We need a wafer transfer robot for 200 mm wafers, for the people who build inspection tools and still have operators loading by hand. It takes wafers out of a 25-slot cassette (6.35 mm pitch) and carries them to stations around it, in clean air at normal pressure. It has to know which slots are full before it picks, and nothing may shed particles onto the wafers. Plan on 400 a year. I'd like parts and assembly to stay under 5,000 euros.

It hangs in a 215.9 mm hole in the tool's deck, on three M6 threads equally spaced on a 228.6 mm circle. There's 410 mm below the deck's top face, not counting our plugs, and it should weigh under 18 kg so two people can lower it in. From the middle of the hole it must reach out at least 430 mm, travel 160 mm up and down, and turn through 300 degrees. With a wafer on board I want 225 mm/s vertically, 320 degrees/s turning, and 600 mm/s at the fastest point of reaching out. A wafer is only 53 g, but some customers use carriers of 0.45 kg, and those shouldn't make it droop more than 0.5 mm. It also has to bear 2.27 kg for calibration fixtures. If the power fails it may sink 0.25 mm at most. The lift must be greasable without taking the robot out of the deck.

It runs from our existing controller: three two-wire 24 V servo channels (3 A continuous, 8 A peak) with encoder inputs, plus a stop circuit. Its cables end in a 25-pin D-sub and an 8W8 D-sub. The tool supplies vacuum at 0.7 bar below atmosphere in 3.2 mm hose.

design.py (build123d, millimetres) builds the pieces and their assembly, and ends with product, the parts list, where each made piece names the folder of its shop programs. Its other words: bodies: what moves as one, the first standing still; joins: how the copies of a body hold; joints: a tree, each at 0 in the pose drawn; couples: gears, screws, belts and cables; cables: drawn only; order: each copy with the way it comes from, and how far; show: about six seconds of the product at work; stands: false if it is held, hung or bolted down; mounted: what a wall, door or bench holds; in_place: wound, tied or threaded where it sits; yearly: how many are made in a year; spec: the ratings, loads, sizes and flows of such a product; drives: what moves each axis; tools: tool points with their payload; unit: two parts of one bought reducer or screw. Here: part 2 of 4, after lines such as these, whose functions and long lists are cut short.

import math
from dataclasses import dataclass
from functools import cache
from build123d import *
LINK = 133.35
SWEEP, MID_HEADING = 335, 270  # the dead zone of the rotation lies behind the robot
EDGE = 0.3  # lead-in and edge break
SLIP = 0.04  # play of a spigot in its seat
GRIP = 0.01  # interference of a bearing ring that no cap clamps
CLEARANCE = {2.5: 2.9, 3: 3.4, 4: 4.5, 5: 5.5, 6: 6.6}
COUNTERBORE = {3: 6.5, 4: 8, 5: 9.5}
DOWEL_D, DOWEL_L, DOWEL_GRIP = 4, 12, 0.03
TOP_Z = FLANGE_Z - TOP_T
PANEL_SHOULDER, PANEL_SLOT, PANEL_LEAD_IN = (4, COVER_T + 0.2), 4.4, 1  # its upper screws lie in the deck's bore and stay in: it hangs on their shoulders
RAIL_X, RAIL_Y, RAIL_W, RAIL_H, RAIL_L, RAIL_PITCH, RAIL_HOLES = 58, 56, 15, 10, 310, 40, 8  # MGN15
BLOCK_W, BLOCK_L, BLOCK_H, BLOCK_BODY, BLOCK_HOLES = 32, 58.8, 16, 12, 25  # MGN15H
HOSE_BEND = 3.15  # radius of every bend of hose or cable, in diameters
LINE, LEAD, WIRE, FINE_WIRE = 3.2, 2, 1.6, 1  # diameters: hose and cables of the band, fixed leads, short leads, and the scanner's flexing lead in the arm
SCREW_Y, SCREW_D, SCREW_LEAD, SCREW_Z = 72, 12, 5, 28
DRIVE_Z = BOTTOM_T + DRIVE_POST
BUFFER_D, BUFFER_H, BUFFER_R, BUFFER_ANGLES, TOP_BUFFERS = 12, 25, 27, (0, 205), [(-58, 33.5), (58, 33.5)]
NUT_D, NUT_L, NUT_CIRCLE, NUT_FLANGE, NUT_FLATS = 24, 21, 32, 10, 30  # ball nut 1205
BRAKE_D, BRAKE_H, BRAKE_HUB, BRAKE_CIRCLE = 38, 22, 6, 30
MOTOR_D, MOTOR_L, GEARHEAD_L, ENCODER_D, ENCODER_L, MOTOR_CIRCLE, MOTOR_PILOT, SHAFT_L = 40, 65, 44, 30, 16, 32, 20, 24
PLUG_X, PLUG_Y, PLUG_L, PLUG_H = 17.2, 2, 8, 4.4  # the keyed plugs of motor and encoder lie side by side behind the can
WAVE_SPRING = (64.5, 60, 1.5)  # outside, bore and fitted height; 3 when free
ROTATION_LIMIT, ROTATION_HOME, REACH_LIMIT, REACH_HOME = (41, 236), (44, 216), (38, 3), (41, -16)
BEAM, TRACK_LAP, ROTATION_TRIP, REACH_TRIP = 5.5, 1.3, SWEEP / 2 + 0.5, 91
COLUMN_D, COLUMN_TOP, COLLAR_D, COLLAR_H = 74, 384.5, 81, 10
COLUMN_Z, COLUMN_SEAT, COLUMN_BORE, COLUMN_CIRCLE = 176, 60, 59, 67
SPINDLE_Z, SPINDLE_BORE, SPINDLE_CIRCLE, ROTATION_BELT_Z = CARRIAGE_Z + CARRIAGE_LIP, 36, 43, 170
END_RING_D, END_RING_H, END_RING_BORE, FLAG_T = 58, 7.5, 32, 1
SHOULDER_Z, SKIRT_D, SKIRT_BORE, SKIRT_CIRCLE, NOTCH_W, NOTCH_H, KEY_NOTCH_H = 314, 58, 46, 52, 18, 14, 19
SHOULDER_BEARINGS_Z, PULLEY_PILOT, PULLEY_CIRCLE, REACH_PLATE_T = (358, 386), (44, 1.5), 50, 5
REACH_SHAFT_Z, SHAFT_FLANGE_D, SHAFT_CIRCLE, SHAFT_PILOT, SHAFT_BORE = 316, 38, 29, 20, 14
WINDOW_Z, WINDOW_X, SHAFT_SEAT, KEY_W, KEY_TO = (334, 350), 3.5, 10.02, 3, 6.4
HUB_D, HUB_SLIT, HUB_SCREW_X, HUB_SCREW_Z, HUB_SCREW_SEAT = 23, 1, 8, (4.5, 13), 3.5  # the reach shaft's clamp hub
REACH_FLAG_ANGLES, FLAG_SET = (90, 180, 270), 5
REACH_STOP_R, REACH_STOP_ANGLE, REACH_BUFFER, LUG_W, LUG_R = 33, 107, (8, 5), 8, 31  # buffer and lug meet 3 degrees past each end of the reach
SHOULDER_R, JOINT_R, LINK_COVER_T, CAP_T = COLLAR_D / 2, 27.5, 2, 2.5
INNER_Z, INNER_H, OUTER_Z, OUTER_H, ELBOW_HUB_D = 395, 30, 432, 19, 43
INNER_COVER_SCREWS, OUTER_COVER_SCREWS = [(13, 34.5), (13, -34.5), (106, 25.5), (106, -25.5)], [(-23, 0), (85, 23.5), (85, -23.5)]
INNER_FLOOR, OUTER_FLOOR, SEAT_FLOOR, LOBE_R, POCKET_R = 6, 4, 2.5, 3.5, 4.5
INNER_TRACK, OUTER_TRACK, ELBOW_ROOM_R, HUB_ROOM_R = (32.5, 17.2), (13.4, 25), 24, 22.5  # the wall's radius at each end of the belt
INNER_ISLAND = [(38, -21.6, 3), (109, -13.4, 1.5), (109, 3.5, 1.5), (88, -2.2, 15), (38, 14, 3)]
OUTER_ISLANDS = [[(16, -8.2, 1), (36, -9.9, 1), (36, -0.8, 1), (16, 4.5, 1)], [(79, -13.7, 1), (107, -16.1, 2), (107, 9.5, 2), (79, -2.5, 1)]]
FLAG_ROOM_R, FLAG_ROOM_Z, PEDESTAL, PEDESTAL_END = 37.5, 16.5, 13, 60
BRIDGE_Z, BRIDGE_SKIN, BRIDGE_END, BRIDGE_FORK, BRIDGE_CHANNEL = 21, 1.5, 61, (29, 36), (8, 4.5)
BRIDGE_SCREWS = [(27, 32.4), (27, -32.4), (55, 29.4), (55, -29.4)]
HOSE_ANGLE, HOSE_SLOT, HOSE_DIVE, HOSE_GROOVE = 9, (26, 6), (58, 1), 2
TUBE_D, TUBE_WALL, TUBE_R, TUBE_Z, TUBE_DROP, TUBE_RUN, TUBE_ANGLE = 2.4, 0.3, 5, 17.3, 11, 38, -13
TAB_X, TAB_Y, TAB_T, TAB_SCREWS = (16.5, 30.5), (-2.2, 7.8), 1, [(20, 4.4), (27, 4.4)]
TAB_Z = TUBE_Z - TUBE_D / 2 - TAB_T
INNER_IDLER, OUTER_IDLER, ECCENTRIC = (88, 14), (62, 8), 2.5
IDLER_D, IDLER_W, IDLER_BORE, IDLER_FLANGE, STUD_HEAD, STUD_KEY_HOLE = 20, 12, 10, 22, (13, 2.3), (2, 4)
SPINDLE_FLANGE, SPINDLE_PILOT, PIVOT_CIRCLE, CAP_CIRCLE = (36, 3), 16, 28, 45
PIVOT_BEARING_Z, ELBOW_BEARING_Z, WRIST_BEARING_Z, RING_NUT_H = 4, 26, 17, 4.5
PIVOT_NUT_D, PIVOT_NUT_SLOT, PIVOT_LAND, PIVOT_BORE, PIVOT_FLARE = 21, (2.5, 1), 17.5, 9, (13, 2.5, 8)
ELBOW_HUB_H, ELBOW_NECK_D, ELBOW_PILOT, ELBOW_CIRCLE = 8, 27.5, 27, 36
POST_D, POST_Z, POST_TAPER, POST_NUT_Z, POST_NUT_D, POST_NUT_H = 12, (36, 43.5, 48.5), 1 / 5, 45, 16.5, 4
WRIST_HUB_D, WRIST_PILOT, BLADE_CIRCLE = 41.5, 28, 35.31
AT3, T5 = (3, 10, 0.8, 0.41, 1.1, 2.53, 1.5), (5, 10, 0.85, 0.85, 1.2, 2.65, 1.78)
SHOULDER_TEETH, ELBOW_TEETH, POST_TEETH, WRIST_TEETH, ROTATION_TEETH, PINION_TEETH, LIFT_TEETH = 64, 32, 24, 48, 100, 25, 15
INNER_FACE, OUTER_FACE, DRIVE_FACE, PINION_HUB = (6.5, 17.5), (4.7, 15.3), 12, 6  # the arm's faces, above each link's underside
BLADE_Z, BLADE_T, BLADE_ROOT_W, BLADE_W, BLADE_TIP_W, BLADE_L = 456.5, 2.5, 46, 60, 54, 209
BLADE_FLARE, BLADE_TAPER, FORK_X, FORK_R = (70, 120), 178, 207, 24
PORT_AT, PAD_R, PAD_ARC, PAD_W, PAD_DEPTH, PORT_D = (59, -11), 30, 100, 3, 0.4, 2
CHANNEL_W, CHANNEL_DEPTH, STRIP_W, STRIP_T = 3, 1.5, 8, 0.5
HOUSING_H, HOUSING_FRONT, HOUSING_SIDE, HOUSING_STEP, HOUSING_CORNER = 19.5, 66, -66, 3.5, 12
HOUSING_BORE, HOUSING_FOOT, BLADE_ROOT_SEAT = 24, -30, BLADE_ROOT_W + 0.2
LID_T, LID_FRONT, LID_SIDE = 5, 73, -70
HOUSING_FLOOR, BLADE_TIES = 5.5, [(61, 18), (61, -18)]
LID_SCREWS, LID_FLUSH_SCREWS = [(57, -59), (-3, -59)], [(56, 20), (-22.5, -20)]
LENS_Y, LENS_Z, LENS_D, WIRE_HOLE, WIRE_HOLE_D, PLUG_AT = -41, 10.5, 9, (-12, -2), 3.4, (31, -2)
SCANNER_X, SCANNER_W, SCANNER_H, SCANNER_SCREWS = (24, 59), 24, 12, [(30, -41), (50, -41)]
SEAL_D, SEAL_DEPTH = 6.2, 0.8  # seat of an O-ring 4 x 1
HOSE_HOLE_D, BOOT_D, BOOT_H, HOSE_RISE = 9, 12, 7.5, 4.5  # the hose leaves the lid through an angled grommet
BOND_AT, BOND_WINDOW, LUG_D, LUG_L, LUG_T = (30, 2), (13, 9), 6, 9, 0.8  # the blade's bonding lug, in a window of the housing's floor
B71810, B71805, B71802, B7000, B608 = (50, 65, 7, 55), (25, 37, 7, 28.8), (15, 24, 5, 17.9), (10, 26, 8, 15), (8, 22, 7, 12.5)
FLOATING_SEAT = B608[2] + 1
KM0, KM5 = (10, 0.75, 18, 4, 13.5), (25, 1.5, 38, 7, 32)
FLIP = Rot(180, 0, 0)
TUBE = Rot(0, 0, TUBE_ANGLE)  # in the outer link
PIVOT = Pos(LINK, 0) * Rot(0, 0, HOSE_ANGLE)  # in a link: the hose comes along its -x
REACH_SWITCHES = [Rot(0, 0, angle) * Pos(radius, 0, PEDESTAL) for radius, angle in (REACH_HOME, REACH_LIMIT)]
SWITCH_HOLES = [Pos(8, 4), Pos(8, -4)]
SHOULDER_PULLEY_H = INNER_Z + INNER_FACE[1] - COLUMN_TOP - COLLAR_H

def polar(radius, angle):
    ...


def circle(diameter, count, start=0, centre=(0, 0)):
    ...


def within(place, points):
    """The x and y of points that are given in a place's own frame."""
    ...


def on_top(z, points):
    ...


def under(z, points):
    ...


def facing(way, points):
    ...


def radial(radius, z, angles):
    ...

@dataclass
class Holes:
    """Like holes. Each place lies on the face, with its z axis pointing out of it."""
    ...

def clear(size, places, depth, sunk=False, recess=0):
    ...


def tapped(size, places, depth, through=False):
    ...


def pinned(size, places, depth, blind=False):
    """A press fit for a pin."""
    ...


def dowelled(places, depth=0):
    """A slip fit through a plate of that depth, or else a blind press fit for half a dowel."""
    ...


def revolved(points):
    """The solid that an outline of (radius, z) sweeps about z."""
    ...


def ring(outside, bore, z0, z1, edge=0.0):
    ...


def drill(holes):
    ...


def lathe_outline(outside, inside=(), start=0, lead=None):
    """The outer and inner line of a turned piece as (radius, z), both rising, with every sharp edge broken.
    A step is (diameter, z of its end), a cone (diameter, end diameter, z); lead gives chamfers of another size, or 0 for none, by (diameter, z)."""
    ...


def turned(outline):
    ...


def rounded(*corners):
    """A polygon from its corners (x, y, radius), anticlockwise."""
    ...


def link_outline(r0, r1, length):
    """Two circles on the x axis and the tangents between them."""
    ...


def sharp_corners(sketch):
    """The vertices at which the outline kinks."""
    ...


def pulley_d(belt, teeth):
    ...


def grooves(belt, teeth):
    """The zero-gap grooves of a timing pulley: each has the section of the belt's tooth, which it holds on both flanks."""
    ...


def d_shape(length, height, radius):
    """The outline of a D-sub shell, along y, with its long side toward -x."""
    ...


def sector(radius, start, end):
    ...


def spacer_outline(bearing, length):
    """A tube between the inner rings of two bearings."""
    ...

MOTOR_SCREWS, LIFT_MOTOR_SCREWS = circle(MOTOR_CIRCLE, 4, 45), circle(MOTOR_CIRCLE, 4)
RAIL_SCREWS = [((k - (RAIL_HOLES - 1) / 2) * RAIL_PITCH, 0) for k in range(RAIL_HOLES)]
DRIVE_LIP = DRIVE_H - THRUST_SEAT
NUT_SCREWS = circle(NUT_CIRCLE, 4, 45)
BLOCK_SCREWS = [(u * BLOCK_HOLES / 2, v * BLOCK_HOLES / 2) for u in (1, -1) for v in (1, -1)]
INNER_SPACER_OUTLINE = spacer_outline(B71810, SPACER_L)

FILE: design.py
def make_inner_spacer():
    return turned(INNER_SPACER_OUTLINE)


END_RING_OUTLINE = lathe_outline([(END_RING_D, END_RING_H - 2), (B71810[3] - 1, END_RING_H), (SPINDLE_BORE - SLIP, END_RING_H + 3)], [(END_RING_BORE, END_RING_H + 3)])
END_RING_HOLES = {"screws": clear(3, under(0, circle(SPINDLE_CIRCLE, 4)), END_RING_H)}


def make_end_ring():
    with BuildPart() as part:
        add(turned(END_RING_OUTLINE))
        drill(END_RING_HOLES)
    return part.part


def flag(bore, screw_circle, screw_angles, limit, home, trip, turn=0):
    """A ring with two tracks; arc slots let it be turned to set home. The inner track darkens the limit switch over the whole
    range, so that either end and a broken lead read alike; the outer one darkens the home switch over one half, and so tells the ends apart."""
    with BuildPart() as part:
        with BuildSketch():
            Circle(limit[0] - BEAM - TRACK_LAP)
            add(sector(limit[0] - BEAM + TRACK_LAP, limit[1] - trip, limit[1] + trip), rotation=turn)
            add(sector(home[0] - BEAM + TRACK_LAP, home[1], home[1] + trip + 5), rotation=turn)
            Circle(bore / 2, mode=Mode.SUBTRACT)
            for angle in screw_angles:
                SlotArc(Edge.make_circle(screw_circle / 2, start_angle=angle - FLAG_SET, end_angle=angle + FLAG_SET), CLEARANCE[3], mode=Mode.SUBTRACT)
        extrude(amount=FLAG_T, dir=(0, 0, 1))
    return part.part


def make_rotation_flag():
    return flag(END_RING_BORE, SPINDLE_CIRCLE, range(0, 360, 90), ROTATION_LIMIT, ROTATION_HOME, ROTATION_TRIP, 90 - MID_HEADING)


COLUMN_L = COLUMN_TOP - COLUMN_Z
COLUMN_OUTLINE = lathe_outline([(COLUMN_D, COLUMN_L)], [(COLUMN_SEAT, 10), (COLUMN_BORE, COLUMN_L - 10), (COLUMN_SEAT, COLUMN_L)])
COLUMN_HOLES = {"end screws": tapped(3, under(0, circle(COLUMN_CIRCLE, 6)) + on_top(COLUMN_L, circle(COLUMN_CIRCLE, 6)), 9)}


def make_column():  # its outside shows above the flange
    with BuildPart() as part:
        add(turned(COLUMN_OUTLINE))
        drill(COLUMN_HOLES)
    return part.part


# ---------------------------------------------------------------- shoulder

COLLAR_Z, SHOULDER_H = COLUMN_TOP - SHOULDER_Z, COLUMN_TOP + COLLAR_H - SHOULDER_Z
SEAT_Z = [z - SHOULDER_Z for z in SHOULDER_BEARINGS_Z]
SHOULDER_OUTLINE = lathe_outline(
    [(SKIRT_D, COLLAR_Z - 8), (COLUMN_SEAT - SLIP, COLLAR_Z), (COLLAR_D, SHOULDER_H)],
    [(SKIRT_BORE, SEAT_Z[0]), (B71805[1] - GRIP, SEAT_Z[0] + B71805[2]), (B71805[1] - 3.5, SEAT_Z[1]), (B71805[1] - GRIP, SHOULDER_H - PULLEY_PILOT[1]), (PULLEY_PILOT[0], SHOULDER_H)])
PULLEY_SCREWS, PULLEY_DOWEL, REACH_FLAG_SCREWS = circle(PULLEY_CIRCLE, 4, 45), [(PULLEY_CIRCLE / 2, 0)], [polar(PULLEY_CIRCLE / 2, a) for a in REACH_FLAG_ANGLES]
SHOULDER_HOLES = {
    "column screws": clear(3, on_top(SHOULDER_H, circle(COLUMN_CIRCLE, 6)), COLLAR_H, recess=4),
    "pulley": tapped(3, on_top(SHOULDER_H, PULLEY_SCREWS), 8),
    "pulley dowel": dowelled(on_top(SHOULDER_H, PULLEY_DOWEL)),
    "motor plate": tapped(3, under(0, circle(SKIRT_CIRCLE, 4, 45)), 7),
    "stop pins": pinned(DOWEL_D, on_top(SHOULDER_H, [polar(REACH_STOP_R, s * REACH_STOP_ANGLE) for s in (1, -1)]), COLLAR_H),
}


def make_shoulder_housing():
    with BuildPart() as part:
        add(turned(SHOULDER_OUTLINE))
        with Locations((SKIRT_D / 2, 0)):  # notch for the cables
            Box(20, NOTCH_W, 2 * NOTCH_H, mode=Mode.SUBTRACT)
        with Locations((0, -SKIRT_D / 2)):  # notch for the screws of the shaft's clamp hub, and their key
            Box(NOTCH_W, 20, 2 * KEY_NOTCH_H, mode=Mode.SUBTRACT)
        drill(SHOULDER_HOLES)
    return part.part


REACH_PLATE_OUTLINE = lathe_outline([(SKIRT_D, REACH_PLATE_T), (SKIRT_BORE - SLIP, REACH_PLATE_T + 1)], [(MOTOR_PILOT + SLIP, REACH_PLATE_T + 1)])
REACH_PLATE_HOLES = {
    "housing screws": clear(3, under(0, circle(SKIRT_CIRCLE, 4, 45)), REACH_PLATE_T),
    "gearhead screws": clear(3, on_top(REACH_PLATE_T + 1, circle(MOTOR_CIRCLE, 4)), REACH_PLATE_T + 1, sunk=True),
}


def make_reach_motor_plate():
    with BuildPart() as part:
        add(turned(REACH_PLATE_OUTLINE))
        with BuildSketch():  # notch for the cables
            with Locations((MOTOR_D / 2 + 1, 0)):
                RectangleRounded(20, NOTCH_W, 3, align=(Align.MIN, Align.CENTER))
        extrude(amount=REACH_PLATE_T + 1, mode=Mode.SUBTRACT)
        drill(REACH_PLATE_HOLES)
    return part.part


SHAFT_TOP = INNER_Z + BRIDGE_Z - REACH_SHAFT_Z
SHAFT_WINDOW = [z - REACH_SHAFT_Z for z in WINDOW_Z]
SHAFT_THREAD = (*KM5[:2], SHAFT_WINDOW[1] + 1, SHOULDER_BEARINGS_Z[0] + 2 - REACH_SHAFT_Z)
REACH_SHAFT_OUTLINE = lathe_outline(
    [(HUB_D, SHAFT_THREAD[2]), (HUB_D, B71805[0], SHAFT_THREAD[2] + 1), (B71805[0], SHOULDER_BEARINGS_Z[1] + B71805[2] - REACH_SHAFT_Z), (28.5, SHAFT_TOP - 12), (SHAFT_FLANGE_D, SHAFT_TOP), (SHAFT_PILOT - SLIP, SHAFT_TOP + 2)],
    [(SHAFT_SEAT, SHAFT_WINDOW[0]), (SHAFT_BORE, SHAFT_TOP + 2)],
    lead={(SHAFT_SEAT, 0): 0.8, (SHAFT_SEAT, SHAFT_WINDOW[0]): 0, (SHAFT_BORE, SHAFT_TOP + 2): 0.8})
SHAFT_SCREWS, SHAFT_DOWEL = [polar(SHAFT_CIRCLE / 2, s * a) for s in (1, -1) for a in (45, 90, 135)], [(-SHAFT_CIRCLE / 2, 0)]
HUB_SCREWS = facing((0, -1, 0), [(HUB_SCREW_X, -HUB_SCREW_SEAT, z) for z in HUB_SCREW_Z])
REACH_SHAFT_HOLES = {
    "link screws": tapped(3, on_top(SHAFT_TOP, SHAFT_SCREWS), 7.5),
    "dowel": dowelled(on_top(SHAFT_TOP, SHAFT_DOWEL)),
    "hub screws": Holes(HUB_SCREWS, CLEARANCE[3], HUB_SCREW_SEAT, blind=True),
    "hub threads": tapped(3, [seat * Pos(0, 0, -HUB_SCREW_SEAT - HUB_SLIT / 2) for seat in HUB_SCREWS], 9, through=True),
}


def hub_scallop(z):
    """The room for the head of a hub screw, seen along the screw."""
    with BuildSketch(Plane.XZ.offset(HUB_SCREW_SEAT)) as sketch:
        SlotCenterPoint((HUB_D / 2 + 1, z), (HUB_SCREW_X, z), COUNTERBORE[3])
    return sketch.sketch


def make_reach_shaft():  # two screws of 3 kN each draw its slit hub onto the gearhead's shaft, where it holds 13 N m without play; the key only clocks it
    with BuildPart() as part:
        add(turned(REACH_SHAFT_OUTLINE))
        with BuildSketch():  # keyway for a 3 mm parallel key
            Rectangle(KEY_TO, KEY_W, align=(Align.MAX, Align.CENTER))
        extrude(amount=SHAFT_WINDOW[0], mode=Mode.SUBTRACT)
        with BuildSketch():  # the slit runs out into the window, which frees the hub's jaws
            Rectangle(HUB_D, HUB_SLIT, align=(Align.MIN, Align.CENTER))
        extrude(amount=SHAFT_WINDOW[0], mode=Mode.SUBTRACT)
        for z in HUB_SCREW_Z:
            extrude(hub_scallop(z), HUB_D, (0, -1, 0), mode=Mode.SUBTRACT)
        with Locations((WINDOW_X, 0, SHAFT_WINDOW[0])):  # hose and cable enter here from their coil, which keeps them still in the window
            Box(20, 30, SHAFT_WINDOW[1] - SHAFT_WINDOW[0], align=(Align.MIN, Align.CENTER, Align.MIN), mode=Mode.SUBTRACT)
        drill(REACH_SHAFT_HOLES)
    return part.part


# Each pivot's spacer is ground to the measured distance between its housing's shoulders. The nut is then drawn tight on
# the inner rings and the spacer, and the matched bearings keep the preload that they are sold with.
SHOULDER_SPACER_OUTLINE = spacer_outline(B71805, SEAT_Z[1] - SEAT_Z[0] - B71805[2])


def make_shoulder_spacer():
    return turned(SHOULDER_SPACER_OUTLINE)


SHOULDER_BELT_FACE = (SHOULDER_PULLEY_H + INNER_FACE[0] - INNER_FACE[1], SHOULDER_PULLEY_H)
SHOULDER_PULLEY_OUTLINE = lathe_outline([(PULLEY_PILOT[0] - SLIP, 0), (PULLEY_CIRCLE + 7, SHOULDER_BELT_FACE[0]), (pulley_d(AT3, SHOULDER_TEETH), SHOULDER_PULLEY_H)],
                                        [(SHAFT_FLANGE_D + 2, SHOULDER_PULLEY_H)], 0.2 - PULLEY_PILOT[1])
SHOULDER_PULLEY_HOLES = {  # the flag has screws of its own, so setting it leaves the arm's datum alone
    "screws": clear(3, on_top(SHOULDER_PULLEY_H, PULLEY_SCREWS), SHOULDER_PULLEY_H, sunk=True),
    "dowel": dowelled(on_top(SHOULDER_PULLEY_H, PULLEY_DOWEL), SHOULDER_PULLEY_H),
    "flag screws": tapped(3, on_top(SHOULDER_PULLEY_H, REACH_FLAG_SCREWS), 6.5),
}


def arm_pulley(outline, teeth, face, holes=None):
    with BuildPart() as part:
        add(turned(outline))
        extrude(Pos(0, 0, face[0]) * grooves(AT3, teeth), face[1] - face[0], (0, 0, 1), mode=Mode.SUBTRACT)
        drill(holes or {})
    return part.part


def make_shoulder_pulley():
    return arm_pulley(SHOULDER_PULLEY_OUTLINE, SHOULDER_TEETH, SHOULDER_BELT_FACE, SHOULDER_PULLEY_HOLES)


def make_reach_flag():
    return flag(SHAFT_FLANGE_D + 2, PULLEY_CIRCLE, REACH_FLAG_ANGLES, REACH_LIMIT, REACH_HOME, REACH_TRIP)


# ---------------------------------------------------------------- arm

PIVOT_SCREWS, CAP_SCREWS = circle(PIVOT_CIRCLE, 4, 45), circle(CAP_CIRCLE, 2, 90)
ELBOW_SCREWS, ELBOW_DOWEL = circle(ELBOW_CIRCLE, 4, 45), [(0, -ELBOW_CIRCLE / 2)]
FLANGE_SEAT_D, BRIDGE_T = SPINDLE_FLANGE[0] + 0.5, INNER_H - BRIDGE_Z


def link_holes(height, floor, cover_screws, idler):
    return {
        "cover screws": tapped(2.5, on_top(height, cover_screws), 5.5),
        "spindle screws": clear(3, under(0, within(PIVOT, PIVOT_SCREWS)), SEAT_FLOOR, sunk=True),
        "cap screws": tapped(2.5, under(0, within(PIVOT, CAP_SCREWS)), floor, through=True),
        "idler screw": tapped(3, under(0, [idler]), floor, through=True),
    }


def belt_room(track, hub_x, hub_r, idler, lobes=()):
    """The room for a link's belt, for the elbow's hub, and for the idler at any turn of its stud."""
    with BuildSketch() as sketch:
        add(link_outline(*track, LINK))
        with Locations((hub_x, 0)):
            Circle(hub_r)
        with Locations(idler):
            Circle(IDLER_FLANGE / 2 + ECCENTRIC + 1)
        for lobe in lobes:
            with Locations(lobe):
                Circle(LOBE_R, mode=Mode.SUBTRACT)
        fillet(sharp_corners(sketch), POCKET_R)
    return sketch.sketch


def hose_slot(length, pilot=0):
    """The slot that leads the hose to a link's spindle, with the hole for the spindle's pilot."""
    with BuildSketch() as sketch:
        with Locations(PIVOT):
            SlotOverall(length, HOSE_SLOT[1], align=(Align.MAX, Align.CENTER))
            if pilot:
                Circle(pilot / 2)
    return sketch.sketch


def spindle_seat(height):
    """Cuts the seat of a spindle's flange, and the way on which the hose dives under it."""
    with Locations((LINK, 0, SEAT_FLOOR)):
        Cylinder(FLANGE_SEAT_D / 2, height, align=(Align.CENTER, Align.CENTER, Align.MIN), mode=Mode.SUBTRACT)
    extrude(Pos(0, 0, HOSE_DIVE[1]) * hose_slot(HOSE_DIVE[0]), height, (0, 0, 1), mode=Mode.SUBTRACT)
    extrude(hose_slot(HOSE_SLOT[0], SPINDLE_PILOT), SEAT_FLOOR, (0, 0, 1), mode=Mode.SUBTRACT)


def bridge_outline(play, end, radius):
    """The inner link's outline, less its skin, as far as the bridge reaches."""
    with BuildSketch() as sketch:
        add(link_outline(SHOULDER_R - BRIDGE_SKIN - play, JOINT_R - BRIDGE_SKIN - play, LINK))
        with Locations((end, 0)):
            Rectangle(LINK, LINK, align=(Align.MIN, Align.CENTER), mode=Mode.SUBTRACT)
        fillet(sharp_corners(sketch), radius)
    return sketch.sketch


def inner_room(widening=None):
    with BuildSketch() as sketch:
        add(belt_room(INNER_TRACK, LINK, ELBOW_ROOM_R, INNER_IDLER))
        if widening:
            add(widening)
    return sketch.sketch


def inner_levels():
    """The floors of the inner link's room from the top down, each with its outline and its island."""
    whole = rounded(*INNER_ISLAND)
    with BuildSketch() as tall:  # the rest is the pedestal of the switches
        add(whole)
        with Locations((PEDESTAL_END, 0)):
            Rectangle(LINK, LINK, align=(Align.MAX, Align.CENTER), mode=Mode.SUBTRACT)
    with BuildSketch() as flag_room:
        Circle(FLAG_ROOM_R)
    return [(BRIDGE_Z, inner_room(bridge_outline(0, BRIDGE_END + 0.5, LOBE_R)), None), (FLAG_ROOM_Z, inner_room(flag_room.sketch), tall.sketch),
            (PEDESTAL, inner_room(), tall.sketch), (INNER_FLOOR, inner_room(), whole)]


INNER_HOLES = {
    **link_holes(INNER_H, INNER_FLOOR, INNER_COVER_SCREWS[2:], INNER_IDLER),
    "bridge screws": tapped(3, on_top(BRIDGE_Z, BRIDGE_SCREWS), 7.5),
    "reach switches": tapped(3, [switch * hole for switch in REACH_SWITCHES for hole in SWITCH_HOLES], 6.5),
}


def make_inner_link():  # open from above, so that belt, flag and switches go in by sight
    up = (0, 0, 1)
    with BuildPart() as part:
        extrude(link_outline(SHOULDER_R, JOINT_R, LINK), INNER_H, up)
        for z, room, island in inner_levels():
            extrude(Pos(0, 0, z) * (room - island if island else room), INNER_H, up, mode=Mode.SUBTRACT)
        with BuildSketch() as room:  # the shoulder pulley and the stop buffers stand in this opening; a lug of the floor meets the buffers
            Circle(FLAG_ROOM_R)
            with Locations((LUG_R, 0)):
                Rectangle(10, LUG_W, align=(Align.MIN, Align.CENTER), mode=Mode.SUBTRACT)
            fillet([v for v in sharp_corners(room) if v.X > LUG_R + 1], 2.6)
        extrude(amount=INNER_FLOOR, mode=Mode.SUBTRACT)
        spindle_seat(INNER_H)
        drill(INNER_HOLES)
    return part.part


BRIDGE_HOLES = {
    "shaft screws": clear(3, on_top(BRIDGE_T, SHAFT_SCREWS), BRIDGE_T, recess=3.5),
    "link screws": clear(3, on_top(BRIDGE_T, BRIDGE_SCREWS), BRIDGE_T, recess=3.5),
    "shaft dowel": dowelled(on_top(BRIDGE_T, SHAFT_DOWEL), BRIDGE_T),
    "key holes": Holes(on_top(BRIDGE_T, REACH_FLAG_SCREWS), 4.5, BRIDGE_T),  # with the links overlapped, one stands over each screw of the flag
    "cover screws": tapped(2.5, on_top(BRIDGE_T, INNER_COVER_SCREWS[:2]), 5.5),
}


def make_link_bridge():  # it joins the inner link to the reach shaft, once the belt is on
    with BuildPart() as part:
        with BuildSketch():
            add(bridge_outline(SLIP / 2, BRIDGE_END, POCKET_R))
            with Locations((BRIDGE_FORK[0], 0)):  # room for the switches
                RectangleRounded(BRIDGE_END, BRIDGE_FORK[1], POCKET_R, align=(Align.MIN, Align.CENTER), mode=Mode.SUBTRACT)
            Circle(SHAFT_PILOT / 2, mode=Mode.SUBTRACT)
        extrude(amount=BRIDGE_T, dir=(0, 0, 1))
        with Locations((0, 0, BRIDGE_T)):  # channel for hose and cable
            Box(BRIDGE_END, BRIDGE_CHANNEL[0], 2 * BRIDGE_CHANNEL[1], align=(Align.MIN, Align.CENTER, Align.CENTER), mode=Mode.SUBTRACT)
        drill(BRIDGE_HOLES)
    return part.part


OUTER_HOLES = {
    **link_holes(OUTER_H, OUTER_FLOOR, OUTER_COVER_SCREWS, OUTER_IDLER),
    "elbow screws": clear(3, on_top(OUTER_FLOOR, ELBOW_SCREWS), OUTER_FLOOR, sunk=True),
    "elbow dowel": dowelled(on_top(OUTER_FLOOR, ELBOW_DOWEL), OUTER_FLOOR),
    "tab screws": tapped(3, on_top(TAB_Z, within(TUBE, TAB_SCREWS)), 6.5),
}


def outer_room():
    with BuildSketch() as sketch:
        add(belt_room(OUTER_TRACK, 0, HUB_ROOM_R, OUTER_IDLER, OUTER_COVER_SCREWS[:1]))
        for island in OUTER_ISLANDS:
            add(rounded(*island), mode=Mode.SUBTRACT)
    return sketch.sketch


def make_outer_link():
    up = (0, 0, 1)
    with BuildPart() as part:
        with BuildSketch():
            add(link_outline(JOINT_R, JOINT_R, LINK))
            Circle(ELBOW_PILOT / 2, mode=Mode.SUBTRACT)
        extrude(amount=OUTER_H, dir=up)
        extrude(Pos(0, 0, OUTER_FLOOR) * outer_room(), OUTER_H, up, mode=Mode.SUBTRACT)
        with BuildSketch(Plane.XY.offset(TAB_Z)):  # the first island carries the elbow tube's tab
            add(rounded(*OUTER_ISLANDS[0]))
        extrude(amount=OUTER_H, mode=Mode.SUBTRACT)
        spindle_seat(OUTER_H)
        drill(OUTER_HOLES)
    return part.part


def make_elbow_tube():  # a hose is pushed onto each end; the lower one hangs free on the post's axis, and takes the elbow's twist
    with BuildPart() as part:
        with BuildLine(Plane.XZ) as path:
            FilletPolyline((0, -TUBE_DROP), (0, 0), (TUBE_RUN, 0), radius=TUBE_R)
        with BuildSketch(Plane.XY.offset(-TUBE_DROP)):
            Circle(TUBE_D / 2)
            Circle(TUBE_D / 2 - TUBE_WALL, mode=Mode.SUBTRACT)
        sweep(path=path.line)
    return part.part


def make_tube_tab():
    (x0, x1), (y0, y1) = TAB_X, TAB_Y
    with BuildPart() as part:
        with BuildSketch():
            add(rounded((x0, y0, 1), (x1, y0, 1), (x1, y1, 3), (x0, y1, 3)))
            with Locations(*TAB_SCREWS):
                Circle(CLEARANCE[3] / 2, mode=Mode.SUBTRACT)
        extrude(amount=TAB_T)
    return part.part


INNER_COVER_HOLES = {"screws": clear(2.5, on_top(LINK_COVER_T, INNER_COVER_SCREWS), LINK_COVER_T, sunk=True)}
OUTER_COVER_HOLES = {"screws": clear(2.5, on_top(LINK_COVER_T, OUTER_COVER_SCREWS), LINK_COVER_T, sunk=True)}


def link_cover(radius, hub, holes):
    with BuildPart() as part:
        with BuildSketch():
            add(link_outline(radius, JOINT_R, LINK))
            with Locations((LINK, 0)):
                Circle(hub / 2 + 0.5, mode=Mode.SUBTRACT)
        extrude(amount=LINK_COVER_T, dir=(0, 0, 1))
        drill(holes)
    return part.part


def make_inner_cover():
    return link_cover(SHOULDER_R, ELBOW_HUB_D, INNER_COVER_HOLES)


def make_outer_cover():
    return link_cover(JOINT_R, WRIST_HUB_D, OUTER_COVER_HOLES)


CAP_HOLES = {"screws": clear(2.5, under(0, CAP_SCREWS), CAP_T, sunk=True)}


def make_joint_cap():  # it only closes the hose's tunnel, and comes off with the spindle in place
    with BuildPart() as part:
        with BuildSketch():
            Circle(JOINT_R)
        extrude(amount=CAP_T)
        drill(CAP_HOLES)
    return part.part


def spindle_outline(journal_top, *post):
    top, pilot = post[-1][-1] if post else journal_top, 2
    steps = [(SPINDLE_PILOT - SLIP, 0), SPINDLE_FLANGE, (PIVOT_LAND, PIVOT_BEARING_Z), (B71802[0], journal_top), *post]
    flare, z0, z1 = PIVOT_FLARE  # room for the bend of the hose
    return lathe_outline(steps, [(flare, z0), (flare, PIVOT_BORE, z1), (PIVOT_BORE, top)], -pilot, {(B71802[0], journal_top): 0.5, (PIVOT_BORE, top): 0.5})


def post_cone(z):
    """The diameter of the taper on which the post pulley sits."""
    return round(POST_D + (POST_Z[1] - z) * POST_TAPER, 3)


WRIST_SPINDLE_H = WRIST_BEARING_Z + B71802[2] + RING_NUT_H + 0.5
ELBOW_SPINDLE_OUTLINE = spindle_outline(POST_Z[0], (post_cone(POST_Z[0]), POST_D, POST_Z[1]), (POST_D, POST_Z[2]))
WRIST_SPINDLE_OUTLINE = spindle_outline(WRIST_SPINDLE_H)
ELBOW_THREAD, WRIST_THREAD = (15, 1, POST_Z[0], ELBOW_BEARING_Z + B71802[2] - 1.5), (15, 1, WRIST_SPINDLE_H, WRIST_BEARING_Z + B71802[2] - 1.5)
POST_THREAD = (POST_D, 1, POST_Z[2], POST_Z[1])
PIVOT_HOLES = {"link screws": tapped(3, under(0, PIVOT_SCREWS), SPINDLE_FLANGE[1], through=True)}


def spindle(outline):
    with BuildPart() as part:
        add(turned(outline))
        Box(SPINDLE_FLANGE[0], HOSE_SLOT[1], 2 * HOSE_GROOVE, align=(Align.MAX, Align.CENTER, Align.CENTER), mode=Mode.SUBTRACT)
        drill(PIVOT_HOLES)
    return part.part


def make_elbow_spindle():
    return spindle(ELBOW_SPINDLE_OUTLINE)


def make_wrist_spindle():
    return spindle(WRIST_SPINDLE_OUTLINE)


ELBOW_SPACER_OUTLINE, WRIST_SPACER_OUTLINE = [spacer_outline(B71802, z - PIVOT_BEARING_Z - B71802[2]) for z in (ELBOW_BEARING_Z, WRIST_BEARING_Z)]


def make_elbow_spacer():
    return turned(ELBOW_SPACER_OUTLINE)


def make_wrist_spacer():
    return turned(WRIST_SPACER_OUTLINE)


PIVOT_NUT_OUTLINE = lathe_outline([(PIVOT_LAND, 0.5), (PIVOT_NUT_D, RING_NUT_H)], [(B71802[0], RING_NUT_H)])
POST_NUT_OUTLINE = lathe_outline([(POST_NUT_D, POST_NUT_H)], [(POST_D, POST_NUT_H)])
PIVOT_NUT_THREAD, POST_NUT_THREAD = (*ELBOW_THREAD[:2], 0, RING_NUT_H), (*POST_THREAD[:2], 0, POST_NUT_H)


def slotted_nut(outline, height):  # slim enough to lie in a pulley's bore, where its slots take a tube key
    with BuildPart() as part:
        add(turned(outline))
        with Locations((0, 0, height)), PolarLocations(0, 2, 0, 180):
            Box(PIVOT_NUT_D + 2, PIVOT_NUT_SLOT[0], 2 * PIVOT_NUT_SLOT[1], mode=Mode.SUBTRACT)
    return part.part


def make_pivot_nut():
    return slotted_nut(PIVOT_NUT_OUTLINE, RING_NUT_H)


def make_post_nut():  # it draws the post pulley onto its taper with 2 kN, which holds 7 N m
    return slotted_nut(POST_NUT_OUTLINE, POST_NUT_H)


def pivot_bore(upper_bearing, top):
    return [(B71802[1] - GRIP, PIVOT_BEARING_Z + B71802[2]), (B71802[1] - 2.5, upper_bearing), (B71802[1] - GRIP, top)]


ELBOW_TOP, WRIST_TOP = OUTER_Z - INNER_Z - SEAT_FLOOR, BLADE_Z - OUTER_Z - SEAT_FLOOR
ELBOW_FACE, WRIST_FACE = [[round(z - SEAT_FLOOR, 2) for z in face] for face in (INNER_FACE, OUTER_FACE)]
POST_FACE = [round(ELBOW_TOP + z, 2) for z in OUTER_FACE]
ELBOW_NECK = (ELBOW_NECK_D, ELBOW_TOP - ELBOW_HUB_H)
ELBOW_PULLEY_OUTLINE = lathe_outline(
    [(pulley_d(AT3, ELBOW_TEETH), ELBOW_FACE[1]), ELBOW_NECK, (ELBOW_HUB_D, ELBOW_TOP), (ELBOW_PILOT - SLIP, ELBOW_TOP + 2)],
    pivot_bore(ELBOW_BEARING_Z, ELBOW_TOP + 2), ELBOW_FACE[0], {(pulley_d(AT3, ELBOW_TEETH), ELBOW_FACE[1]): 0})

ELBOW_PULLEY_HOLES = {
    "link screws": tapped(3, on_top(ELBOW_TOP, ELBOW_SCREWS), ELBOW_HUB_H, through=True),
    "dowel": pinned(DOWEL_D, on_top(ELBOW_TOP, ELBOW_DOWEL), ELBOW_HUB_H),
}
WRIST_PULLEY_OUTLINE = lathe_outline([(pulley_d(AT3, WRIST_TEETH), WRIST_FACE[1]), (WRIST_HUB_D, WRIST_TOP), (WRIST_PILOT - SLIP, WRIST_TOP + 2)],
                                     [(SPINDLE_FLANGE[0] + 1.5, PIVOT_BEARING_Z), *pivot_bore(WRIST_BEARING_Z, WRIST_TOP + 2)], WRIST_FACE[0])
BLADE_SCREWS = circle(BLADE_CIRCLE, 4, 45)
WRIST_PULLEY_HOLES = {"blade screws": tapped(3, on_top(WRIST_TOP, BLADE_SCREWS), 7.5)}
POST_SEAT_Z = (POST_Z[0] + 0.5, POST_Z[1] - 0.5)
POST_PULLEY_OUTLINE = lathe_outline([(19, POST_FACE[0]), (pulley_d(AT3, POST_TEETH), POST_FACE[1])],
                                    [(*map(post_cone, POST_SEAT_Z), POST_SEAT_Z[1]), (post_cone(POST_SEAT_Z[1]), POST_NUT_Z), (POST_NUT_D + 1, POST_FACE[1])], POST_SEAT_Z[0])


def make_elbow_pulley():
    return arm_pulley(ELBOW_PULLEY_OUTLINE, ELBOW_TEETH, ELBOW_FACE, ELBOW_PULLEY_HOLES)


def make_post_pulley():  # its taper takes any angle, so the blade's heading is set with the belt on and taut
    return arm_pulley(POST_PULLEY_OUTLINE, POST_TEETH, POST_FACE)


def make_wrist_pulley():
    return arm_pulley(WRIST_PULLEY_OUTLINE, WRIST_TEETH, WRIST_FACE, WRIST_PULLEY_HOLES)


STUD_FOOT, STUD_H = 0.2, IDLER_W + STUD_HEAD[1]
STUD_OUTLINE = lathe_outline([(IDLER_BORE - SLIP, IDLER_W), (STUD_HEAD[0], STUD_H)], start=STUD_FOOT)
STUD_HOLES = {
    "screw": clear(3, on_top(STUD_H, [(ECCENTRIC, 0)]), STUD_H - STUD_FOOT, sunk=True),
    "pin key": Holes(on_top(STUD_H, [(-ECCENTRIC, 0)]), *STUD_KEY_HOLE, blind=True),
}


def make_idler_stud():  # turned by a pin key about the offset screw, it tensions the belt; the screw then clamps the idler's sleeve to the floor
    with BuildPart() as part:
        add(turned(STUD_OUTLINE))
        drill(STUD_HOLES)
    return part.part


# ---------------------------------------------------------------- hand

PAD_X = FORK_X - PAD_R
BLADE_HOLES = {
    "wrist screws": clear(3, on_top(BLADE_T, BLADE_SCREWS), BLADE_T),
    "tie screws": clear(2.5, under(0, BLADE_TIES), BLADE_T, sunk=True),
    "bonding screw": tapped(3, on_top(BLADE_T, [BOND_AT]), BLADE_T, through=True),
    "ports": Holes(on_top(BLADE_T, [PORT_AT, (PAD_X, 0)]), PORT_D, BLADE_T),
}


def blade_outline():
    root, wide, tip = BLADE_ROOT_W / 2, BLADE_W / 2, BLADE_TIP_W / 2
    side = [(BLADE_FLARE[0], root, 60), (BLADE_FLARE[1], wide, 60), (BLADE_TAPER, wide, 60), (BLADE_L, tip, 0)]
    with BuildSketch() as sketch:
        add(rounded((0, -root, 0), *[(x, -y, r) for x, y, r in side], *side[::-1], (0, root, 0)))
        Circle(root)
        with Locations((FORK_X, 0)):
            Circle(FORK_R, mode=Mode.SUBTRACT)
        fillet(sharp_corners(sketch), 1.2)
    return sketch.sketch


def along_channel(width):
    with BuildSketch() as sketch:
        SlotCenterPoint((Vector(PORT_AT) + Vector(PAD_X, 0)) / 2, PORT_AT, width)
    return sketch.sketch


def make_blade():
    up = (0, 0, 1)
    with BuildPart() as part:
        with BuildSketch():
            add(blade_outline())
            Circle(WRIST_PILOT / 2, mode=Mode.SUBTRACT)
        extrude(amount=BLADE_T, dir=up)
        extrude(along_channel(STRIP_W), STRIP_T, up, mode=Mode.SUBTRACT)
        extrude(along_channel(CHANNEL_W), CHANNEL_DEPTH, up, mode=Mode.SUBTRACT)
        with BuildSketch(Plane.XY.offset(BLADE_T)):  # the suction groove follows the fork
            SlotArc(Pos(FORK_X, 0) * Edge.make_circle(PAD_R, start_angle=180 - PAD_ARC / 2, end_angle=180 + PAD_ARC / 2), PAD_W)
        extrude(amount=PAD_DEPTH, dir=(0, 0, -1), mode=Mode.SUBTRACT)
        drill(BLADE_HOLES)
    return part.part


def make_channel_strip():
    with BuildPart() as part:
        extrude(along_channel(STRIP_W - 0.3), STRIP_T, (0, 0, 1))
    return part.part


def housing_outline(front, side):
    with BuildSketch() as sketch:
        add(rounded((-JOINT_R, 0, 0), (-JOINT_R, side, HOUSING_CORNER), (front, side, 2), (front, JOINT_R, 4), (0, JOINT_R, 0)))
        Circle(JOINT_R)
    return sketch.sketch


HOUSING_HOLES = {
    "wrist screws": clear(3, on_top(HOUSING_FLOOR, BLADE_SCREWS), HOUSING_FLOOR - BLADE_T),
    "blade ties": tapped(2.5, under(BLADE_T, BLADE_TIES), 5),
    "lid screws": tapped(3, on_top(HOUSING_H, LID_SCREWS + LID_FLUSH_SCREWS), 7),
    "scanner screws": clear(2.5, under(HOUSING_STEP, SCANNER_SCREWS), HOUSING_FLOOR - HOUSING_STEP, sunk=True),
    "vacuum passage": Holes(on_top(HOUSING_H, [PORT_AT]), PORT_D, HOUSING_H - BLADE_T),
    "lens": Holes(facing((1, 0, 0), [(HOUSING_FRONT, LENS_Y, LENS_Z)]), LENS_D, 3.5),
}


def blade_seat():
    return link_outline(BLADE_ROOT_SEAT / 2, BLADE_ROOT_SEAT / 2, HOUSING_FRONT)


def make_scanner_housing():
    up = (0, 0, 1)
    with BuildPart() as part:
        with BuildSketch():
            add(housing_outline(HOUSING_FRONT, HOUSING_SIDE))
            Circle(HOUSING_BORE / 2, mode=Mode.SUBTRACT)
        extrude(amount=HOUSING_H, dir=up)
        with BuildSketch():  # the window for the bonding lug
            SlotCenterPoint((BOND_AT[0], BOND_AT[1] - BOND_WINDOW[0] / 2), BOND_AT, BOND_WINDOW[1])
        extrude(amount=HOUSING_FLOOR, mode=Mode.SUBTRACT)
        with Locations((0, HOUSING_FOOT)):  # the scanner's wing stands clear above the blade
            Box(200, 100, HOUSING_STEP, align=(Align.CENTER, Align.MAX, Align.MIN), mode=Mode.SUBTRACT)
        extrude(blade_seat(), BLADE_T, up, mode=Mode.SUBTRACT)
        with BuildSketch(Plane.XY.offset(HOUSING_FLOOR)):
            add(rounded((-18, -54, 3.5), (HOUSING_FRONT - 3, -54, 3.5), (HOUSING_FRONT - 3, -21, 3.5), (46, -21, 3.5), (46, JOINT_R - 3, 3.5), (-18, JOINT_R - 3, 18)))
        extrude(amount=HOUSING_H, mode=Mode.SUBTRACT)
        with Locations((*PORT_AT, BLADE_T), (*PORT_AT, HOUSING_H)):
            Cylinder(SEAL_D / 2, 2 * SEAL_DEPTH, mode=Mode.SUBTRACT)
        drill(HOUSING_HOLES)
    return part.part


LID_HOLES = {
    "screws": clear(3, on_top(LID_T, LID_SCREWS), LID_T),
    "flush screws": clear(3, on_top(LID_T, LID_FLUSH_SCREWS), LID_T, sunk=True),
    "hose": Holes(on_top(LID_T, [(0, 0)]), HOSE_HOLE_D, LID_T),
    "blade elbow": tapped(3, on_top(LID_T, [PORT_AT]), LID_T, through=True),
    "wires": Holes(on_top(LID_T, [WIRE_HOLE, PLUG_AT]), WIRE_HOLE_D, LID_T),
}


def make_scanner_lid():
    with BuildPart() as part:
        extrude(housing_outline(LID_FRONT, LID_SIDE), LID_T, (0, 0, 1))
        drill(LID_HOLES)
    return part.part


# ---------------------------------------------------------------- bought parts, modelled simply

LOW = (Align.CENTER, Align.CENTER, Align.MIN)
HIGH = (Align.CENTER, Align.CENTER, Align.MAX)
CAP, BUTTON, SUNK, GRUB = "ISO4762", "ISO7380", "ISO10642", "ISO4026"


@cache
def make_screw(kind, d, length):
    r, tip = d / 2, 0.12 * d
    head = {CAP: {3: 5.5, 4: 7, 5: 8.5}, BUTTON: {3: 5.7, 6: 10.5}}.get(kind, {}).get(d, 2.24 * d) / 2
    top = {CAP: d, BUTTON: 0.55 * d}.get(kind, 0)
    key = {CAP: {3: 2.5, 4: 3, 5: 4}, GRUB: {3: 1.5, 4: 2}}.get(kind, {2.5: 1.5, 3: 2, 6: 4})[d]
    shank = [(0, -length), (r - tip, -length), (r, tip - length)]
    with BuildPart() as part:
        with BuildSketch(Plane.XZ):
            with BuildLine():
                if kind == BUTTON:
                    Polyline((0.38 * d, top), (0, top), *shank, (r, 0), (head, 0), (head, 0.08 * d))
                    RadiusArc((head, 0.08 * d), (0.38 * d, top), -d)
                else:
                    crown = {CAP: [(r, 0), (head, 0), (head, 0.9 * d), (0.9 * head, d)], SUNK: [(r, r - head), (head, 0)], GRUB: [(r, 0)]}[kind]
                    Polyline(*shank, *crown, (0, top), close=True)
            make_face()
        revolve(axis=Axis.Z)
        with BuildSketch(Plane.XY.offset(top)):
            RegularPolygon(key / 2, 6, major_radius=False)
        extrude(amount=-(0.55 if kind == CAP else 0.4) * d, mode=Mode.SUBTRACT)
    return part.part


def make_panel_screw():  # its shoulder ends at z = 0
    d, length = PANEL_SHOULDER
    with BuildPart() as part:
        add(revolved([(0, -5), (1.15, -5), (1.5, -4.65), (1.5, 0), (d / 2, 0), (d / 2, length), (3.5, length), (3.5, length + 0.6), (2.2, length + 1.65), (0, length + 1.65)]))
        with BuildSketch(Plane.XY.offset(length + 1.65)):
            RegularPolygon(1, 6, major_radius=False)
        extrude(amount=-1.2, mode=Mode.SUBTRACT)
    return part.part


@cache
def make_dowel(d, length):
    return ring(d, 0, 0, length, d / 10)


@cache
def make_stop_buffer(bore, outside, height):
    return ring(outside, bore, 0, height)


def make_wave_spring():
    return ring(*WAVE_SPRING[:2], 0, WAVE_SPRING[2])


@cache
def make_inner_ring(size):
    return ring(size[3], size[0], 0, size[2], EDGE)


@cache
def make_outer_ring(size):  # with its balls and shields
    bore, outside, width, inner = size
    r, lip, race = outside / 2, (3 * outside + bore) / 8 + 0.2, inner / 2 + 0.05
    return revolved([(race, EDGE), (lip, EDGE), (lip, 0), (r - EDGE, 0), (r, EDGE), (r, width - EDGE), (r - EDGE, width), (lip, width), (lip, width - EDGE), (race, width - EDGE)])


@cache
def make_ring_nut(size):
    """A slotted lock nut, whose land touches a bearing's inner ring only."""
    thread, _, outside, height, land = size
    with BuildPart() as part:
        add(ring(outside, thread, 0.5, height))
        add(ring(land, thread, 0, 0.5))
        with BuildSketch():
            with PolarLocations(outside / 2, 4):
                Rectangle(4, 3 if thread < 17 else 5)
        extrude(amount=height, mode=Mode.SUBTRACT)
    return part.part


@cache
def make_standoff(thread, across, length, stud):
    with BuildPart() as part:
        with BuildSketch():
            RegularPolygon(across / 2, 6, major_radius=False)
        extrude(amount=length)
        Cylinder(thread / 2, stud, align=HIGH)
        with Locations((0, 0, length)):
            Cylinder(thread / 2, min(length - 1, 2.5 * thread), align=HIGH, mode=Mode.SUBTRACT)
    return part.part


def make_buffer():
    return revolved([(0, -6), (2, -6), (2, 0), (BUFFER_D / 2, 0), (BUFFER_D / 2, BUFFER_H - 1), (BUFFER_D / 2 - 1, BUFFER_H), (0, BUFFER_H)])


def rail_section(play):
    w, h = RAIL_W / 2 + play, RAIL_H + play
    side = [(w, 0), (w, 6 + play), (w - 1, 7), (w, 8 - play), (w, h)]
    with BuildSketch(Plane.YZ) as sketch:
        Polygon(*side, *[(-y, z) for y, z in side[::-1]], align=None)
    return sketch.sketch


RAIL_COUNTERBORES = {"screws": Holes(on_top(RAIL_H, RAIL_SCREWS), 3.5, RAIL_H, bore=(6, 4.5))}
BLOCK_TAPS = {"screws": tapped(3, on_top(BLOCK_H, BLOCK_SCREWS), 4)}


def make_rail():
    with BuildPart() as part:
        extrude(rail_section(0), RAIL_L / 2, both=True)
        drill(RAIL_COUNTERBORES)
    return part.part


def make_guide_block():
    with BuildPart() as part:
        with Locations((0, 0, BLOCK_H - BLOCK_BODY)):
            Box(43.4, BLOCK_W, BLOCK_BODY, align=LOW)
            Box(BLOCK_L, BLOCK_W - 1, BLOCK_BODY - 0.5, align=LOW)
        extrude(rail_section(0.04), BLOCK_L, both=True, mode=Mode.SUBTRACT)
        drill(BLOCK_TAPS)
    return part.part


def flat(d, z0, z1):
    """Cuts the flat for a set screw on a shaft."""
    with Locations((d / 2 - 0.5, 0, z0)):
        Box(1, d, z1 - z0, align=(Align.MIN, Align.CENTER, Align.MIN), mode=Mode.SUBTRACT)


SCREW_BEARINGS_Z = DRIVE_Z + DRIVE_LIP
SCREW_THREAD_Z = SCREW_BEARINGS_Z - KM0[3] - 1
BRAKE_HUB_Z = TOP_Z - BRAKE_H - BRAKE_HUB


def make_ball_screw():  # with its ends machined for a fixed and a floating bearing; its ball track is left plain
    with BuildPart() as part:
        add(turned(lathe_outline([(8, SCREW_THREAD_Z), (B7000[0], SCREW_BEARINGS_Z + 2 * B7000[2]), (SCREW_D, BRAKE_HUB_Z), (B608[0], TOP_Z + FLOATING_SEAT - 0.5)], start=SCREW_Z)))
        flat(8, SCREW_Z, SCREW_THREAD_Z - 0.5)
        flat(8, BRAKE_HUB_Z + 0.5, BRAKE_HUB_Z + BRAKE_HUB)
    return part.part


NUT_CLEARANCES = {"screws": clear(4, on_top(NUT_FLANGE, NUT_SCREWS), NUT_FLANGE)}


def make_ball_nut():
    with BuildPart() as part:
        with BuildSketch():
            Circle(20)
            Rectangle(NUT_FLATS, 40, mode=Mode.INTERSECT)
        extrude(amount=NUT_FLANGE)
        Cylinder(NUT_D / 2, NUT_L, align=HIGH)
        Cylinder(SCREW_D / 2 + 0.03, 100, mode=Mode.SUBTRACT)
        drill(NUT_CLEARANCES)
    return part.part


def make_grease_nipple():
    with BuildPart() as part:
        add(revolved([(0.8, -4), (3, -4), (3, 2.5), (1.8, 3.5), (1.8, 4.5), (2.8, 5.5), (2.8, 6.5), (1.5, 8), (0.8, 8)]))
        with BuildSketch():
            RegularPolygon(3.5, 6, major_radius=False)
            Circle(0.8, mode=Mode.SUBTRACT)
        extrude(amount=2.5)
    return part.part


BRAKE_TAPS = {"screws": tapped(3, on_top(0, circle(BRAKE_CIRCLE, 3, 90)), 7.5)}
BRAKE_HUB_TAPS = {"set screw": tapped(3, radial(8, -BRAKE_H - BRAKE_HUB / 2, [0]), 4.5, through=True)}


def make_brake():  # magnet, springs and armature
    with BuildPart() as part:
        add(ring(BRAKE_D, 16.2, -BRAKE_H, 0, 0.5))
        add(ring(30.4, 0, 2.9 - BRAKE_H, 5.1 - BRAKE_H), mode=Mode.SUBTRACT)
        drill(BRAKE_TAPS)
    return part.part


def make_brake_hub():  # with its friction disc
    with BuildPart() as part:
        add(ring(16, 8.02, -BRAKE_H - BRAKE_HUB, 8 - BRAKE_H))
        add(ring(30, 10, 3 - BRAKE_H, 5 - BRAKE_H))
        drill(BRAKE_HUB_TAPS)
    return part.part


MOTOR_TAPS = {"screws": tapped(3, on_top(0, MOTOR_SCREWS), 7.5)}
POWER_END, ENCODER_END = [(s * PLUG_X, PLUG_Y, -MOTOR_L - PLUG_H / 2) for s in (-1, 1)]


def plug(at, root=0):
    """Adds a socket with its keyed plug in it, which draws out toward -y; root widens the socket toward -x."""
    x, y, z = at
    with Locations((x - root / 2, y + PLUG_L, z)):
        Box(PLUG_H + root, PLUG_L - 3, PLUG_H, align=(Align.CENTER, Align.MAX, Align.CENTER))
    with Locations(at):
        Box(PLUG_H - 0.8, 3, PLUG_H - 0.8, align=(Align.CENTER, Align.MIN, Align.CENTER))


@cache
def make_motor(geared):  # can, magnets, end bells and the brushes' plug; the mounting face is at z = 0
    with BuildPart() as part:
        add(ring(MOTOR_D, 6.06, -MOTOR_L, 0, 0.5))
        add(ring(26, 0, 8 - MOTOR_L, -10), mode=Mode.SUBTRACT)
        plug(POWER_END)
        if not geared:
            add(ring(MOTOR_PILOT, 6.06, 0, 2))
            drill(MOTOR_TAPS)
    return part.part


@cache
def make_rotor(geared):  # shaft, armature, commutator and code disc; a sun pinion or a flatted end
    with BuildPart() as part:
        add(ring(6, 0, 4 - MOTOR_L - ENCODER_L, 10 if geared else SHAFT_L))
        add(ring(25, 0, 18 - MOTOR_L, -11, 1))
        add(ring(13, 0, 9 - MOTOR_L, 18 - MOTOR_L))
        add(ring(24, 0, -MOTOR_L - 8, -MOTOR_L - 7))
        if geared:
            add(ring(9, 0, 2, 10))
        else:
            flat(6, 5, SHAFT_L)
    return part.part


@cache
def make_encoder():
    with BuildPart() as part:
        add(ring(ENCODER_D, 0, -MOTOR_L - ENCODER_L, -MOTOR_L))
        plug(ENCODER_END, 4)
        add(ring(26, 0, 2 - MOTOR_L - ENCODER_L, -MOTOR_L), mode=Mode.SUBTRACT)
    return part.part


@cache
def make_gearhead():
    with BuildPart() as part:
        add(ring(MOTOR_D, 10.06, -GEARHEAD_L, 0, 0.5))
        add(ring(MOTOR_PILOT, 10.06, 0, 2))
        add(ring(32, 0, 1 - GEARHEAD_L, -12), mode=Mode.SUBTRACT)
        drill(MOTOR_TAPS)
    return part.part


def make_gear_output(keyed):  # planet carriers and output shaft
    with BuildPart() as part:
        add(ring(31, 0, 2 - GEARHEAD_L, -12.1))
        add(ring(10, 0, 2 - GEARHEAD_L, 11 - GEARHEAD_L), mode=Mode.SUBTRACT)
        add(ring(10, 0, -13, SHAFT_L if keyed else 2.5))
        if keyed:
            with Locations((0, 0, 8)):
                Box(KEY_TO - 0.2, KEY_W - 0.02, SHAFT_L - 9, align=(Align.MIN, Align.CENTER, Align.MIN))
        else:
            add(ring(8, 0, 2, SHAFT_L))
            flat(8, 5, SHAFT_L)
    return part.part


PINION_TAPS = {"set screw": tapped(3, radial(8, PINION_HUB / 2, [0]), 5.5, through=True)}


@cache
def make_stock_pulley(belt, teeth, bore, flanged=True):
    with BuildPart() as part:
        with BuildSketch(Plane.XY.offset(PINION_HUB + 1)):
            Circle(pulley_d(belt, teeth) / 2)
            add(grooves(belt, teeth), mode=Mode.SUBTRACT)
        extrude(amount=DRIVE_FACE)
        Cylinder(8, PINION_HUB + 1, align=LOW)
        if flanged:
            with Locations((0, 0, PINION_HUB), (0, 0, PINION_HUB + 1 + DRIVE_FACE)):
                Cylinder(14, 1, align=LOW)
        Cylinder(bore / 2 + 0.01, 50, mode=Mode.SUBTRACT)
        drill(PINION_TAPS)
    return part.part


def make_belt(belt, wheels):  # its teeth are left off; they fill the pulleys' grooves, and pass every wall by 1 or more at any turn of the idler
    """A timing belt's corded back, anticlockwise round wheels (x, y, diameter); a negative diameter presses on the back."""
    def loop(offset):
        radii = [d / 2 + offset - belt[2] * (d < 0) for _, _, d in wheels]
        normals = []
        for k, (x, y, _) in enumerate(wheels):
            (nx, ny, _), next_r = wheels[(k + 1) % len(wheels)], radii[(k + 1) % len(wheels)]
            normals.append(math.degrees(math.atan2(ny - y, nx - x) - math.acos((radii[k] - next_r) / math.hypot(nx - x, ny - y))))
        with BuildSketch() as sketch:
            with BuildLine():
                arcs = []
                for k, (x, y, d) in enumerate(wheels):
                    wrap = (normals[k] - normals[k - 1]) % 360 - 360 * (d < 0)
                    arcs.append([Vector(x, y) + Vector(polar(radii[k], normals[k - 1] + wrap * f)) for f in (0, 0.5, 1)])
                    ThreePointArc(*arcs[-1])
                for a, b in zip(arcs, arcs[1:] + arcs[:1]):
                    Line(a[2], b[0])
            make_face()
        return sketch.sketch
    with BuildPart() as part:
        extrude(loop(belt[2]) - loop(0), belt[1] / 2, both=True)
    return part.part


def make_idler_sleeve():
    return ring(STUD_HEAD[0], IDLER_BORE, 0, IDLER_W, 0.2)


def make_idler_roller():
    bore, r, rim, w = STUD_HEAD[0] / 2 + 0.05, IDLER_D / 2, IDLER_FLANGE / 2, IDLER_W
    return revolved([(bore, 0.3), (rim, 0.3), (rim, 0.8), (r, 0.8), (r, w - 0.8), (rim, w - 0.8), (rim, w - 0.3), (bore, w - 0.3)])


def make_grommet():
    r, bore = WIRE_HOLE_D / 2, WIRE / 2 + 0.05
    return revolved([(bore, -LID_T - 1), (r - 0.2, -LID_T - 1), (r + 0.4, -LID_T), (r, -LID_T), (r, 0), (2.5, 0), (2.5, 0.6), (bore, 0.6)])


def make_wrist_elbow():  # an angled grommet: it grips the hose on the wrist's axis, and turns it toward x above the lid
    r, bend = HOSE_HOLE_D / 2, HOSE_BEND * LINE
    with BuildPart() as part:
        add(revolved([(0, -LID_T - 1.5), (r - 0.3, -LID_T - 1.5), (r + 0.5, -LID_T), (r, -LID_T), (r, 0), (BOOT_D / 2, 0), (BOOT_D / 2, BOOT_H), (0, BOOT_H)]))
        fillet(part.edges().group_by(Axis.Z)[-1], 3.5)
        with BuildLine(Plane.XZ) as path:
            FilletPolyline((0, -2 * LID_T), (0, HOSE_RISE), (bend + 1, HOSE_RISE), radius=bend)
        with BuildSketch(Plane.XY.offset(-2 * LID_T)):
            Circle(LINE / 2 + 0.05)
        sweep(path=path.line, mode=Mode.SUBTRACT)
    return part.part


def make_bonding_lug():  # a ring terminal, with its crimped barrel toward -y
    with BuildPart() as part:
        with BuildSketch():
            Circle(LUG_D / 2)
            Rectangle(2.4, LUG_L, align=(Align.CENTER, Align.MAX))
            Circle(1.6, mode=Mode.SUBTRACT)
        extrude(amount=LUG_T)
        with Locations((0, -LUG_L)):
            Box(2.4, 4, 2.4, align=(Align.CENTER, Align.MIN, Align.MIN))
    return part.part


SWITCH_CLEARANCES = {"screws": clear(3, [hole * Pos(0, 0, 3) for hole in SWITCH_HOLES], 3)}
SWITCH_LEAD = (2, 0, 10)


def make_optical_switch():  # the slot's floor is at x = 0, and its beam crosses at x = -BEAM
    with BuildPart() as part:
        with BuildSketch(Plane.XZ):
            Polygon((-7, 0), (4, 0), (4, 10), (-7, 10), (-7, 7), (0, 7), (0, 3), (-7, 3), align=None)
        extrude(amount=3, both=True)
        with Locations((8, 0)):
            Box(8, 14, 3, align=LOW)
        drill(SWITCH_CLEARANCES)
    return part.part


def make_d_sub(spacing, rear, contacts):  # the flange's back is at z = 0, and the shell points down
    long = spacing / 2 - 4
    with BuildPart() as part:
        with BuildSketch():
            RectangleRounded(12.5, spacing + 6, 1)
            with Locations((0, spacing / 2), (0, -spacing / 2)):
                Circle(1.6, mode=Mode.SUBTRACT)
        extrude(amount=-1)
        extrude(Pos(0, 0, -7) * rounded((-4.5, -long, 2.5), (4.5, 1.5 - long, 2.5), (4.5, long - 1.5, 2.5), (-4.5, long, 2.5)), 6)
        extrude(Pos(0, 0, -7) * rounded((-4, 0.6 - long, 2), (4, 2 - long, 2), (4, long - 2, 2), (-4, long - 0.6, 2)), 5.5, mode=Mode.SUBTRACT)
        extrude(d_shape(*rear), 10, (0, 0, 1))
        with BuildSketch(Plane.XY.offset(-6.5)):
            if contacts == 8:
                with GridLocations(0, 6.86, 1, 8):
                    Circle(1.8)
            else:
                with Locations(*[(1.42 if k % 2 else -1.42, (k - 12) * 1.385) for k in range(25)]):
                    Circle(0.5)
        extrude(amount=5.5)
    return part.part


def barb(place):
    """Adds a hose barb, 6 long, along the z axis of that place."""
    add(place * revolved([(0.7, -0.5), (1.1, -0.5), (1.1, 3), (1.4, 3), (1, 6), (0.7, 6)]))


def make_elbow_fitting(thread, size, through):  # screwed in down to z = 0, with its barb along x
    height = size / 2 + 0.5
    with BuildPart() as part:
        Box(size, size, size, align=LOW)
        chamfer(part.edges().filter_by(Axis.Z), 0.8)
        Cylinder(thread / 2, thread, align=HIGH)
        barb(Pos(size / 2, 0, height) * Rot(0, 90, 0))
        if through:
            barb(Pos(0, 0, -thread) * FLIP)
        with Locations((0, 0, height + 0.9)):
            Cylinder(0.7, 30, align=HIGH, mode=Mode.SUBTRACT)
        with Locations(Pos(0, 0, height) * Rot(0, 90, 0)):
            Cylinder(0.6, size, align=LOW, mode=Mode.SUBTRACT)
    return part.part
